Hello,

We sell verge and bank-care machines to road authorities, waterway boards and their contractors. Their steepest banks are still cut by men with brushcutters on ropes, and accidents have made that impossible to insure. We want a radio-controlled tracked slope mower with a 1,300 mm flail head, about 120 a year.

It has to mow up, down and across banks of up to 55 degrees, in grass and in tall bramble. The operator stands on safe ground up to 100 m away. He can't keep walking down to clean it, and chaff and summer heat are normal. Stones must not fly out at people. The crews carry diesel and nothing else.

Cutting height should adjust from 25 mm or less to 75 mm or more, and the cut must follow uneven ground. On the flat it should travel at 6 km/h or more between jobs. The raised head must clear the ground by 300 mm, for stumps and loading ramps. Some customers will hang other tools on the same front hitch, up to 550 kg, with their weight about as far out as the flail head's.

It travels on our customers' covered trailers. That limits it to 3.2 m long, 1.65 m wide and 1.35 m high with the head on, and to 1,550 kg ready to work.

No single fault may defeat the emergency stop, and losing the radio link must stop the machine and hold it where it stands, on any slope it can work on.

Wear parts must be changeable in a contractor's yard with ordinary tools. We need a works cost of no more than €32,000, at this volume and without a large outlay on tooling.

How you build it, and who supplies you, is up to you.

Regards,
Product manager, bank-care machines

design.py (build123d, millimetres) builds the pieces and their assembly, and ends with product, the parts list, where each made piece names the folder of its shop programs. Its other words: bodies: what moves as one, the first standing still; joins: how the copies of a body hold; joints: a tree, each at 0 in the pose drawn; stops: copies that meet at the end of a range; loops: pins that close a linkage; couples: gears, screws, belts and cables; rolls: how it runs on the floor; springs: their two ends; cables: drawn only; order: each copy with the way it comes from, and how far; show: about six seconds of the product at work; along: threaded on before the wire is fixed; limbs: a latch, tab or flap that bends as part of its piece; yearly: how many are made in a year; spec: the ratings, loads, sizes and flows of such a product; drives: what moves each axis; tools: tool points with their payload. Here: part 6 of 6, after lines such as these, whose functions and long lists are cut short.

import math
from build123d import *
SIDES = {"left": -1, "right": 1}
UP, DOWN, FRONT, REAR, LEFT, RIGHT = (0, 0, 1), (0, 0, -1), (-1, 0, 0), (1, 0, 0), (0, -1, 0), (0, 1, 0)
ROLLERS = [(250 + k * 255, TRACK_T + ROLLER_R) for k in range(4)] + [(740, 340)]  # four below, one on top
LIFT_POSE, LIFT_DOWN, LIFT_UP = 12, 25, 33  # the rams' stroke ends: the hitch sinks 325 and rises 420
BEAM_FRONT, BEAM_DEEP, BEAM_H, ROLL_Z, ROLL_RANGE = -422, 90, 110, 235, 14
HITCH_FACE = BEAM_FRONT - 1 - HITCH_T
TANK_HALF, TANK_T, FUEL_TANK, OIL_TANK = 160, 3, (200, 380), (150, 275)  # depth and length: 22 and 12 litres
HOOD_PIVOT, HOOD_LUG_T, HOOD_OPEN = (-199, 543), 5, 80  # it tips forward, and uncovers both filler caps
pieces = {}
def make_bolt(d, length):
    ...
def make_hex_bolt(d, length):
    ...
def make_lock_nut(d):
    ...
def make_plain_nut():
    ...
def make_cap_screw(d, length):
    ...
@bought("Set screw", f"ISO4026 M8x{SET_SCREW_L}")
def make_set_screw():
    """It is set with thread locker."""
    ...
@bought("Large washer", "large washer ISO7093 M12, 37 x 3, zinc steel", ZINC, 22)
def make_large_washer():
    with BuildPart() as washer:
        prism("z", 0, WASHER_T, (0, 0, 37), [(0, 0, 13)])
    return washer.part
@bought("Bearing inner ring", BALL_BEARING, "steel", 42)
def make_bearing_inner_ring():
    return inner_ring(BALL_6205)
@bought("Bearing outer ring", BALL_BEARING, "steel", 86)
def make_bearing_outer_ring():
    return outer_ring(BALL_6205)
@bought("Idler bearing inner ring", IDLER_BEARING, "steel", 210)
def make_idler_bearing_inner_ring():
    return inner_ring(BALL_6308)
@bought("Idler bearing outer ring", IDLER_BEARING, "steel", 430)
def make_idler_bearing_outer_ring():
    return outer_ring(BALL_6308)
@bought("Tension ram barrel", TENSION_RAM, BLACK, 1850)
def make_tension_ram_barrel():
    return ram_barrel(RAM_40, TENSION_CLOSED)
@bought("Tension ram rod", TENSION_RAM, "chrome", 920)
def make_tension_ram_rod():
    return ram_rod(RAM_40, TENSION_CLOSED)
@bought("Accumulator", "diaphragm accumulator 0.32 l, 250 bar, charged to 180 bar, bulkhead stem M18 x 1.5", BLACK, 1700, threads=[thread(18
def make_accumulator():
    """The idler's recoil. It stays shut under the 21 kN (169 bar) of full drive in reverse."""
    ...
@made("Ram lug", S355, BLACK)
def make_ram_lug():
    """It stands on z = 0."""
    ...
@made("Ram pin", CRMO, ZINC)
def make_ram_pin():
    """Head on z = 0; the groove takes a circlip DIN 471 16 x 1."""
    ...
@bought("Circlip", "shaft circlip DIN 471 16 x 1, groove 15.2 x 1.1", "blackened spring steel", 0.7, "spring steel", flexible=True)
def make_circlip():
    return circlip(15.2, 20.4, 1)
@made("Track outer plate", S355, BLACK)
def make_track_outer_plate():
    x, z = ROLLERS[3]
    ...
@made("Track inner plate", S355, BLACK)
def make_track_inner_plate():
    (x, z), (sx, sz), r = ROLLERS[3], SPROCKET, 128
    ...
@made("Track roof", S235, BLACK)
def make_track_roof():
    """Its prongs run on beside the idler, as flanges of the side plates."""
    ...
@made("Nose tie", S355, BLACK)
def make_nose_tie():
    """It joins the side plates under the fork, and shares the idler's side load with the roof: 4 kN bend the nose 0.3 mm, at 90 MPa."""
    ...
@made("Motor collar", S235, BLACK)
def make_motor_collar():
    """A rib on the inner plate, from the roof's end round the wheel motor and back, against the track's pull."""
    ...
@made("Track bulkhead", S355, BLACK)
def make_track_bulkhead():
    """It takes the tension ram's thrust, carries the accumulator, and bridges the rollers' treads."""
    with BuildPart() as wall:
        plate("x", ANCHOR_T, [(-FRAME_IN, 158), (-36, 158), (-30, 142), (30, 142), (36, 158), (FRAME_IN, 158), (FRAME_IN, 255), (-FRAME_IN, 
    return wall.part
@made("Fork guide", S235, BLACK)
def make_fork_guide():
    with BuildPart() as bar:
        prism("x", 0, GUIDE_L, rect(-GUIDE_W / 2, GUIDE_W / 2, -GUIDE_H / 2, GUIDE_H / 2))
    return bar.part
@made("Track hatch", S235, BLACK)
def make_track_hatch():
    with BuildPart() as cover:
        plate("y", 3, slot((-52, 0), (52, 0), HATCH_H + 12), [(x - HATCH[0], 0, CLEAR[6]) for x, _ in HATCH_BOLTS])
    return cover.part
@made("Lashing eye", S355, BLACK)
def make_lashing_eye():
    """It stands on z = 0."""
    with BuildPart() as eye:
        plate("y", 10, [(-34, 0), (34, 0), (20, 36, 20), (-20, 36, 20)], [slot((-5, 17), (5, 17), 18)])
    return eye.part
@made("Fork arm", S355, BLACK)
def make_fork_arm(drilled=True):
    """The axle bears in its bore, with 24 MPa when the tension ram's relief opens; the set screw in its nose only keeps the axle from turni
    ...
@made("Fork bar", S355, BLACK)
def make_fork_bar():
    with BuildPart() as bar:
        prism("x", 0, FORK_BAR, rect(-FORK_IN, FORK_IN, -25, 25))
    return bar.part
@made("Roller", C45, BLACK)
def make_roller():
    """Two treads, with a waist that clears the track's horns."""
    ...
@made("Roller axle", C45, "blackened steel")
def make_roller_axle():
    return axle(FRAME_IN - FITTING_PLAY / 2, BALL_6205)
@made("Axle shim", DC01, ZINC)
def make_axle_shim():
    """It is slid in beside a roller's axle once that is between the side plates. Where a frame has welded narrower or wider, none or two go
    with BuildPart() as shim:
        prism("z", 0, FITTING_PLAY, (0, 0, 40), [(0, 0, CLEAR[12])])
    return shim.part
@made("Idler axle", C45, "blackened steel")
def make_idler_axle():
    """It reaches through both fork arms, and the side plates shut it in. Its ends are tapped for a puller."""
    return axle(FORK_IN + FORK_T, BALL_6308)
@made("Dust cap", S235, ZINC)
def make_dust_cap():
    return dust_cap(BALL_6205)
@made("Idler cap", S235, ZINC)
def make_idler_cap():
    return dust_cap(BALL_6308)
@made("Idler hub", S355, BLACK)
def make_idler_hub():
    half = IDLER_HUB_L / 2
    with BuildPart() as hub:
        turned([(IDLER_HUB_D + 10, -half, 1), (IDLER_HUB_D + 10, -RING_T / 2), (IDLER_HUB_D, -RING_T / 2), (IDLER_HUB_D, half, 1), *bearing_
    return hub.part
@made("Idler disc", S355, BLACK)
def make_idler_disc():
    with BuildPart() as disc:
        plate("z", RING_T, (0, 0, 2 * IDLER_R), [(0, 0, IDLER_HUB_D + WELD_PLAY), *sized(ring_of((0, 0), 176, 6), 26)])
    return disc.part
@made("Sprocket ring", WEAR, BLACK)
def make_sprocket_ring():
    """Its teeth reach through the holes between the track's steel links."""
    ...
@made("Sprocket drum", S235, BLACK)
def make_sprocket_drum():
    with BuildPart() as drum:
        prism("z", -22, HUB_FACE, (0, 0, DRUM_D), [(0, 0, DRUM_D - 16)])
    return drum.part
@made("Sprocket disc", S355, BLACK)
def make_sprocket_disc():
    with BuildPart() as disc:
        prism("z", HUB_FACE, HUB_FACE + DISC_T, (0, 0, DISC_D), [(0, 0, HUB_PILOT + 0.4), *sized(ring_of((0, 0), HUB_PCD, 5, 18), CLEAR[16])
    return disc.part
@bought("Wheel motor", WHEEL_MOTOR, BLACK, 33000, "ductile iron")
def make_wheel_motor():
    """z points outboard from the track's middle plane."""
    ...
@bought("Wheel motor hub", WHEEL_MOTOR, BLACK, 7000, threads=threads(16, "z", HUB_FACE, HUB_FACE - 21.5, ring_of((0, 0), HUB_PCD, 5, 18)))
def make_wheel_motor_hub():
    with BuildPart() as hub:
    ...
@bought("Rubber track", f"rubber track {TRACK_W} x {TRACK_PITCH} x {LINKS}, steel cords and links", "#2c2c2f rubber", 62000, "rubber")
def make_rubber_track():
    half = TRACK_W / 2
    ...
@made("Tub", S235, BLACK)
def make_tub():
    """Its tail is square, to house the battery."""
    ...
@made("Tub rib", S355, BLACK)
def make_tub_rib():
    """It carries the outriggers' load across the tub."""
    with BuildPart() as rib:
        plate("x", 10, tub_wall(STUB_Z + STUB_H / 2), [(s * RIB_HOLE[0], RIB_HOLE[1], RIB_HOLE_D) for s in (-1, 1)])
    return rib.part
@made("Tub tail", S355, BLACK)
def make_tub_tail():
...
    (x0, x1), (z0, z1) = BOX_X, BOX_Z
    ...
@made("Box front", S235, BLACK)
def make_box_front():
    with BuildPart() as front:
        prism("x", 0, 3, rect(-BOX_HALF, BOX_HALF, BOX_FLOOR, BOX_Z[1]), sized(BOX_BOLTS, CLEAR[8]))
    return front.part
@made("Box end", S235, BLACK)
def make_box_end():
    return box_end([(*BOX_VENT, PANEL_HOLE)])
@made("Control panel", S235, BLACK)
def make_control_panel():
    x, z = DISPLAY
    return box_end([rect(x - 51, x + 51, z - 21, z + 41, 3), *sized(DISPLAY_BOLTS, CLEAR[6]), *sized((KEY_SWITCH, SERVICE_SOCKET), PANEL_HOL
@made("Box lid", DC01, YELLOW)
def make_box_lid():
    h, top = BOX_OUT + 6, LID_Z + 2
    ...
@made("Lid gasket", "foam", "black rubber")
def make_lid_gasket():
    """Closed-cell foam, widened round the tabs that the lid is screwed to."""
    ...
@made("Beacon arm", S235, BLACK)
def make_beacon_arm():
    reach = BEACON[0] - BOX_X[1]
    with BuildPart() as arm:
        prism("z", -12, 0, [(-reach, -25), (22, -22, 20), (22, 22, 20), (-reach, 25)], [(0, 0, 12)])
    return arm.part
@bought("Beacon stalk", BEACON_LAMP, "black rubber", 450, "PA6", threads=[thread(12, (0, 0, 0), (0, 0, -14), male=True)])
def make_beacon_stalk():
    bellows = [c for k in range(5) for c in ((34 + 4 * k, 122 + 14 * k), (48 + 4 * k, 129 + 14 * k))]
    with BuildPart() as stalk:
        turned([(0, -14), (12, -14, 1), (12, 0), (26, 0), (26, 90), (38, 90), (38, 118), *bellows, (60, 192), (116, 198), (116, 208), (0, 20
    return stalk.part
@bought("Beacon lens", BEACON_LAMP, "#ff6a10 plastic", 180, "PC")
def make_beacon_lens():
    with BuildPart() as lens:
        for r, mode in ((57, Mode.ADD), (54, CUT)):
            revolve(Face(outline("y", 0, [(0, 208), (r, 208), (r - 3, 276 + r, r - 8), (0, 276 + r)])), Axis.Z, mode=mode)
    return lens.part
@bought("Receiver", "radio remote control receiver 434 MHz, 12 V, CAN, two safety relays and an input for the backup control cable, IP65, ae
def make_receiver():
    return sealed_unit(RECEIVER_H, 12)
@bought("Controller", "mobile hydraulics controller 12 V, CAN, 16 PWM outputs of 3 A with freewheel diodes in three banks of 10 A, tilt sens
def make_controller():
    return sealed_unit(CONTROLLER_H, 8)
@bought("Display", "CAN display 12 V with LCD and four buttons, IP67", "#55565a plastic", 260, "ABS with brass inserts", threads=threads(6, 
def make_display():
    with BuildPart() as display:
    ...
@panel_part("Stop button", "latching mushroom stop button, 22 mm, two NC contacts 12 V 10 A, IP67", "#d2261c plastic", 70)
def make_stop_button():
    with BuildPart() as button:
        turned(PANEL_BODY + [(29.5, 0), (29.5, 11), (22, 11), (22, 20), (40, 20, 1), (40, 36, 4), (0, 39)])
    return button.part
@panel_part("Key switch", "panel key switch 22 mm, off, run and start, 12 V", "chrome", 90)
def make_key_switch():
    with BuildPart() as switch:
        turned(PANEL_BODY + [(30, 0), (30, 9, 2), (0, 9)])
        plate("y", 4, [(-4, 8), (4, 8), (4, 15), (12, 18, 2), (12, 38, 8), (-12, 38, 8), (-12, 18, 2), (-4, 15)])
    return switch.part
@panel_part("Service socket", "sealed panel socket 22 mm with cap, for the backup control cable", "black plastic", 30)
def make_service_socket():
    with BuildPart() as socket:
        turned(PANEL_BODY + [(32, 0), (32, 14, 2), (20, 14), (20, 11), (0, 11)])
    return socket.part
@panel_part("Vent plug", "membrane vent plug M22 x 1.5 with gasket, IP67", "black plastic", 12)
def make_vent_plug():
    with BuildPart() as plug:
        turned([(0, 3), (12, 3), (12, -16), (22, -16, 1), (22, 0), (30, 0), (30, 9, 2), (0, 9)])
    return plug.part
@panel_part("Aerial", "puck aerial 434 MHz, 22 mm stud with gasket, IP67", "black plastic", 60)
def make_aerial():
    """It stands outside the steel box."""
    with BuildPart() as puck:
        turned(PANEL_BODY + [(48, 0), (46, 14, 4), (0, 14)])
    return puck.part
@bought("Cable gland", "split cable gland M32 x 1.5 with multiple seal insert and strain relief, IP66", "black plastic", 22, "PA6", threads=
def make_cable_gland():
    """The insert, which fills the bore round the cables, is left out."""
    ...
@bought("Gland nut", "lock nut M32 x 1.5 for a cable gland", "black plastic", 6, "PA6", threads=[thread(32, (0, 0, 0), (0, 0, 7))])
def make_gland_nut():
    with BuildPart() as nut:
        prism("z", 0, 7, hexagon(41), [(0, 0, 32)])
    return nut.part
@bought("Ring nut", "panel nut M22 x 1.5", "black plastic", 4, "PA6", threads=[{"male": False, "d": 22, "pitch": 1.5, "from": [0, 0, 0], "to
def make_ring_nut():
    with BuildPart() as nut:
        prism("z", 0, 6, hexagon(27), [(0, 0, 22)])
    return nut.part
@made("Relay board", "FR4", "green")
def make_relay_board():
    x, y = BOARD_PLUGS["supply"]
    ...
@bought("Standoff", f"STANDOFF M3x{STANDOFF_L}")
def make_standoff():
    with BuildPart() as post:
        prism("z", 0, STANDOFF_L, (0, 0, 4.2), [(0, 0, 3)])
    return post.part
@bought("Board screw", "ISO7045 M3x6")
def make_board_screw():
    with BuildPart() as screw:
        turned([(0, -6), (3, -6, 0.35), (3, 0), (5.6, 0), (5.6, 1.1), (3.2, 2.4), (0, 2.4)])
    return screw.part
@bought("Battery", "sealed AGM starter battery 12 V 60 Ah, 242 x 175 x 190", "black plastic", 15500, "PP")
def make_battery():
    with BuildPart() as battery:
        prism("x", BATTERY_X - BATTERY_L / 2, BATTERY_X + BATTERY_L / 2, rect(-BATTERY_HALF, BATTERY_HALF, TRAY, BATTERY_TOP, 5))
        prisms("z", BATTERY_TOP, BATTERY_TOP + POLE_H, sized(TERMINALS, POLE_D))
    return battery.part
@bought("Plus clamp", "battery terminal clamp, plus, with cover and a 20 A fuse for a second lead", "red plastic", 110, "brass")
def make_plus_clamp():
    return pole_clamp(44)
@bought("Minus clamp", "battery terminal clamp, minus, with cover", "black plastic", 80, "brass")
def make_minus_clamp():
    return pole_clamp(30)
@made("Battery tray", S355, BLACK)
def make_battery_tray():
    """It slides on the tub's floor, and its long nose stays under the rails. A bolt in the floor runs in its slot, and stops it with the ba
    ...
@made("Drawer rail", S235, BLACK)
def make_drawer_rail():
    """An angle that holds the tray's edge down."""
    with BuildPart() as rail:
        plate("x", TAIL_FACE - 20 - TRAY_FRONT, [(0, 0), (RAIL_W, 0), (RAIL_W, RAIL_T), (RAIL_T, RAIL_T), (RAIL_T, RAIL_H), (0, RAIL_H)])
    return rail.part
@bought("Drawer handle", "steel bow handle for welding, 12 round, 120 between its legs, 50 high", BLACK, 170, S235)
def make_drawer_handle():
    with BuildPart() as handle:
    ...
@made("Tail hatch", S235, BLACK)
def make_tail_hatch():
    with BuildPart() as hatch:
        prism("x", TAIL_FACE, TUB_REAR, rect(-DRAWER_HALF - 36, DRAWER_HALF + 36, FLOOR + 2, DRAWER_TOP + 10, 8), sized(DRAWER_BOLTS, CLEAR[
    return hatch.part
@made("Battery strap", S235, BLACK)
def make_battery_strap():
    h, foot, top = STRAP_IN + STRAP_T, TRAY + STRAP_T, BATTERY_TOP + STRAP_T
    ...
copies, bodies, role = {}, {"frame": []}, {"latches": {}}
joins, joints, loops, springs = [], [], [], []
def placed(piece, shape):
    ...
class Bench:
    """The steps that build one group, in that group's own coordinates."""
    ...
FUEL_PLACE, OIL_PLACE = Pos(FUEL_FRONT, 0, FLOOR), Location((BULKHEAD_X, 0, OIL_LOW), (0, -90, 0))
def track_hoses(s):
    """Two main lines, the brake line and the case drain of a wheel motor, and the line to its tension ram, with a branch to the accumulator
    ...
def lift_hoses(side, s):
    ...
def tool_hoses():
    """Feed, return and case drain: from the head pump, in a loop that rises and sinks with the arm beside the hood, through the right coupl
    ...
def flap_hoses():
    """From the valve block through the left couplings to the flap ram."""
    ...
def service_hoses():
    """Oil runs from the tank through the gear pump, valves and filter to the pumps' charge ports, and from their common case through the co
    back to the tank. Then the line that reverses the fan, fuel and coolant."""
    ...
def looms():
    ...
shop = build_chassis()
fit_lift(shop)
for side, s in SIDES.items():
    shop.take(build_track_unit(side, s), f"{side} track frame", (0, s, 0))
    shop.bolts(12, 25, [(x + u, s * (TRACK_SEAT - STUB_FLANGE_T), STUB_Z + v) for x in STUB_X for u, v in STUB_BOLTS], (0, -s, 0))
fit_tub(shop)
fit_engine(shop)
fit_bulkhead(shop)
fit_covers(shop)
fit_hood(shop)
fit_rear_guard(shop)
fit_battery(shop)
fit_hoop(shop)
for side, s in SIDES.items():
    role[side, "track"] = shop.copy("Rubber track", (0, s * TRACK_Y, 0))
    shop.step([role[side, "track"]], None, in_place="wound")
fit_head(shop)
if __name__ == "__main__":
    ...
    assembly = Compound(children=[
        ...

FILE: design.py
        *placed("Left end plate", make_left_end_plate()),  # Left end plate
        *placed("Right end plate", make_right_end_plate()),  # Right end plate
        *placed("End rib", make_end_rib()),  # End rib
        *placed("Belt fender", make_belt_fender()),  # Belt fender
        *placed("Cover post", make_cover_post()),  # Cover post
        *placed("Cover stop", make_cover_stop()),  # Cover stop
        *placed("Mount rib", make_mount_rib()),  # Mount rib
        *placed("Rib cap", make_rib_cap()),  # Rib cap
        *placed("Head mount", make_head_mount()),  # Head mount
        *placed("Mount bridge", make_mount_bridge()),  # Mount bridge
        *placed("Hinge lug", make_hinge_lug()),  # Hinge lug
        *placed("Spring eye", make_spring_eye()),  # Spring eye
        *placed("Curtain", make_curtain()),  # Curtain
        *placed("Curtain strip", make_curtain_strip()),  # Curtain strip
        *placed("Lock nut M8", make_lock_nut(8)),  # Lock nut M8
        *placed("Head tube", make_head_tube()),  # Head tube
        *placed("Rotor hub", make_rotor_hub()),  # Rotor hub

        *placed("Cap screw M10x35", make_cap_screw(10, 35)),  # Cap screw M10x35
        *placed("Idle stub", make_idle_stub()),  # Idle stub
        *placed("Drive stub", make_drive_stub()),  # Drive stub
        *placed("Flail lug", make_flail_lug()),  # Flail lug
        *placed("Flail", make_flail()),  # Flail
        *placed("Flail bush", make_flail_bush()),  # Flail bush
        *placed("Flail bolt", make_flail_bolt()),  # Flail bolt
        *placed("Lock nut M12", make_lock_nut(12)),  # Lock nut M12
        *placed("Bearing housing", make_bearing_housing()),  # Bearing housing
        *placed("Rotor bearing inner ring", make_rotor_bearing_inner_ring()),  # Rotor bearing inner ring
        *placed("Rotor bearing outer ring", make_rotor_bearing_outer_ring()),  # Rotor bearing outer ring
        *placed("Shaft seal", make_shaft_seal()),  # Shaft seal
        *placed("Housing circlip", make_housing_circlip()),  # Housing circlip
        *placed("Pulley seal", make_pulley_seal()),  # Pulley seal
        *placed("Slot filler", make_slot_filler()),  # Slot filler
        *placed("Rotor circlip", make_rotor_circlip()),  # Rotor circlip
        *placed("Roller hub", make_roller_hub()),  # Roller hub
        *placed("Roller bracket", make_roller_bracket()),  # Roller bracket
        *placed("Roller stub", make_roller_stub()),  # Roller stub
        *placed("Skid", make_skid()),  # Skid
        *placed("Skid runner", make_skid_runner()),  # Skid runner
        *placed("Bolt M8x15", make_bolt(8, 15)),  # Bolt M8x15
        *placed("Grease nipple", make_grease_nipple_nipple()),  # Grease nipple
        *placed("Head motor", make_head_motor()),  # Head motor
        *placed("Head motor shaft", make_head_motor_shaft()),  # Head motor shaft
        *placed("Motor slide", make_motor_slide()),  # Motor slide
        *placed("Jack lug", make_jack_lug()),  # Jack lug
        *placed("Hex bolt M10x100", make_hex_bolt(10, 100)),  # Hex bolt M10x100
        *placed("Nut M10", make_plain_nut()),  # Nut M10
        *placed("Greasing bolt", make_greasing_bolt()),  # Greasing bolt
        *placed("Key", make_key()),  # Key
        *placed("Rotor pulley", make_rotor_pulley()),  # Rotor pulley
        *placed("Pulley washer", make_pulley_washer()),  # Pulley washer
        *placed("Motor pulley", make_motor_pulley()),  # Motor pulley
        *placed("Head belt", make_head_belt()),  # Head belt
        *placed("Cover face", make_cover_face()),  # Cover face
        *placed("Cover rim", make_cover_rim()),  # Cover rim
        *placed("Flap", make_flap()),  # Flap
        *placed("Flap rib", make_flap_rib()),  # Flap rib
        *placed("Flap cheek", make_flap_cheek()),  # Flap cheek
        *placed("Flap tube", make_flap_tube()),  # Flap tube
        *placed("Flap lug", make_flap_lug()),  # Flap lug
        *placed("Horn foot", make_horn_foot()),  # Horn foot
        *placed("Flap horn", make_flap_horn()),  # Flap horn
        *placed("Hex bolt M12x40", make_hex_bolt(12, 40)),  # Hex bolt M12x40
        *placed("Flap ram barrel", make_flap_ram_barrel()),  # Flap ram barrel
        *placed("Flap ram rod", make_flap_ram_rod()),  # Flap ram rod
        *placed("Hitch plate", make_hitch_plate()),  # Hitch plate
        *placed("Roll pin", make_roll_pin()),  # Roll pin
        *placed("Roll peg", make_roll_peg()),  # Roll peg
        *placed("Roll washer", make_roll_washer()),  # Roll washer
        *placed("Roll spring", make_roll_spring()),  # Roll spring
    ])

product = {
    "name": "Radio-controlled tracked slope mower",
    "yearly": 120,

    "pieces": pieces,
    "bodies": bodies,
    "joins": joins,
    "joints": joints,
    "loops": loops,
    "springs": springs,
    "limbs": [{"name": name, "of": latch, "box": [[-200, -5, -40], [-22, 15, 40]], "at": Bench(at=place).spot((-22, 0, 0)), "axis": Bench(at=place).way(DOWN), "range": [0, 20]}
              for (name, latch), place in zip(role["latches"].items(), copies["Latch"])],
    "stops": [*[{"joint": "head roll", "at": s * ROLL_RANGE, "between": [peg, role["beam"]]} for s, peg in zip((1, -1), role["pegs"])],
              {"joint": "hood", "at": 0, "between": [role["hood"], role["hood pad"]]},
              {"joint": "hood", "at": HOOD_OPEN, "between": role["left", "stay"][::-1]},
              {"joint": "rear guard", "at": 0, "between": [role["buffers"][1], role["guard frame"]]}],
    "couples": [
        {"follows": "head motor", "drive": "rotor", "between": [role["Motor pulley"], role["Rotor pulley"]], "belt": role["head belt"]},
        *[{"follows": name, "drive": "crankshaft", "between": [wheel, role["engine"][1]], "belt": role["fan belt"]} for name, wheel in zip(("fan", "alternator"), role["engine"][2:])],
        *[{"follows": f"{side} idler", "drive": f"{side} sprocket", "between": [role[side, "idler"], role[side, "sprocket"]], "belt": role[side, "track"]} for side in SIDES],
        *[{"follows": f"{side} roller {k + 1}", "drive": f"{side} sprocket", "between": [role[side, "roller", k], role[side, "sprocket"]], "belt": role[side, "track"]}
          for side in SIDES for k in range(len(ROLLERS))]],
    "drives": [
        *[{"joint": f"{side} sprocket", "by": role[side, "motor"], "rated": 1100, "peak": 1700, "speed": 690, "brake": True} for side in SIDES],  # 340 cm3 at 220 and 350 bar; 7 km/h, and 4 km/h by a shorter pump stroke
        *[{"joint": f"{side} tensioner", "by": role[side, "tension ram"], "rated": 5000, "peak": 22600, "speed": 20, "brake": True} for side in SIDES],  # 1257 mm2 at 40 bar; a check valve holds it up to the accumulator's 180 bar
        {"joint": "lift", "by": role["left", "lift ram"], "rated": 6100, "peak": 7400, "speed": 12, "brake": True},  # with the right ram: 2 x 22.6 kN on levers of 137 to 165 mm, held by check valves
        {"joint": "flap", "by": role["flap ram"], "rated": 300, "peak": 420, "speed": 40, "brake": True},  # 8.8 kN on a lever of 48 mm or more; a check valve holds it
        {"joint": "rotor", "by": role["head motor"], "rated": 70, "peak": 110, "speed": 18000},  # 19 cm3 through pulleys of 140 and 160
        {"joint": "crankshaft", "by": role["engine"][:2], "rated": 92, "peak": 105, "speed": 18000}],
    "tools": [{"on": role["hitch"], "at": Bench(at=LIFTED).spot((HITCH_FACE, 0, ROLL_Z)), "payload_kg": 335}],  # the hitch's 550 kg less the head that it carries
    # Supply: 12 V from the battery (60 Ah) and the belt-driven alternator (55 A at 5100 rpm, fusible link); engine and frame are the return, through the earth lead and strap.
    #   starter 1.7 kW, 180 A: 25 mm2 lead from the battery; its own relay from K2, through J4 and the engine loom
    #   relay board, 16 A at most, 19 A while starting: two 4 mm2 leads to J1 (Mega-Fit, 23 A a contact), from the 20 A fuse on the plus clamp and from the minus clamp
    #   ignition rail, F1 5 A, through the key switch (J2): controller, receiver and display (J3), beacon 1.8 A (J4), the stop loop (J5)
    #   four drive rails, each on a 5 A fuse and through one 6 A contact of K1 and one of K3 in series; three feed the controller's three banks (J3):
    #     pumps, F2, 3.6 A: one solenoid of each pump section
    #     engine, F3, 4 A while starting: the fuel solenoid and K2 (J4)
    #     valves, F4, 4.5 A: brakes, track tension and fan reversal at once
    #     tools, F5, 4 A: one of lift, lower and float, one flap solenoid, and the 1 A throttle
    # Stop circuit, two channels with force-guided relays: one contact of the stop button and one of the receiver's safety relays break the plus of K1's coil,
    #   the other two the minus of K3's; both coils have their plus on A1. When either relay drops, the engine stops, the pumps centre,
    #   the spring brakes close and the check valves hold the rams.
    #   Their NC contacts lie in series to an input of the controller (J3), which refuses to start or drive unless both have dropped since the last stop.
    # Start: the controller closes K2 when the transmitter, the backup cable or the key asks for it. The service socket takes that cable to the receiver, in place of the radio link.
    # Drives: each track motor and the head motor has its own pump section, swung by two 1.2 A solenoids; lift, lower, float, flap up, flap down, brakes,
    #   track tension and fan reversal have 1.5 A solenoids. All fourteen hang on the controller's PWM outputs through the valve loom.
    # Sensors: engine speed, coolant heat and oil pressure come in, and the throttle is set, through a lead of their own; the fuel sender's lead runs in the valve loom.
    #   The tilt sensor is in the controller. Lift, lower and float work on every slope: nose up, the float pressure in the rams rises with the slope to 20 bar,
    #   which hangs 810 Nm more of the head on the carrier. It then stands on 58 degrees (43 with no pressure), and on 55 the rear roller still presses with 0.5 kN.
    #   Receiver and display are on the CAN bus. The aerial is on the lid. The fan is belt-driven; no axis has an encoder.
    "cables": [*[line for side, s in SIDES.items() for line in track_hoses(s) + lift_hoses(side, s)], *tool_hoses(), *flap_hoses(), *service_hoses(), *looms()],
    "rolls": {"along": list(FRONT), "wheels": [[f"{side} sprocket", role[side, "sprocket"]] for side in SIDES]},
    "order": shop.steps,
    "show": [
        {"move": {"lift": -LIFT_POSE, "crankshaft": 360, "rotor": 360}, "seconds": 1},
        {"move": {"roll": 1000, "crankshaft": 1440, "rotor": 1440}, "seconds": 2, "steady": True},
        {"move": {"lift": 10, "flap": 95, "head roll": 10, "crankshaft": 2160, "rotor": 2160}, "seconds": 1.5},
        {"move": {"lift": 0, "flap": 0, "head roll": 0, "roll": 0, "crankshaft": 2880, "rotor": 2880}, "seconds": 1.5}],
    "spec": {"grams": 1365000, "volts": 12,  # carrier 1150 kg and head 215 kg, with 35 kg of fluids and the hoses, which aren't weighed here
             "flows": [{"of": "diesel", "bar": 0.2, "in": Bench(at=FUEL_PLACE).spot((FUEL_TANK[0] + 20, *FUEL_RETURN)), "out": Bench(at=FUEL_PLACE).spot((*DIP, FUEL_TANK[1] + 20)), "bore": 8},
                       {"of": "oil", "bar": 0.2, **{way: Bench(at=OIL_PLACE).spot((*spot, OIL_TANK[1] + 20)) for way, spot in zip(("out", "in"), OIL_SOCKETS)}, "bore": 18}]},
}
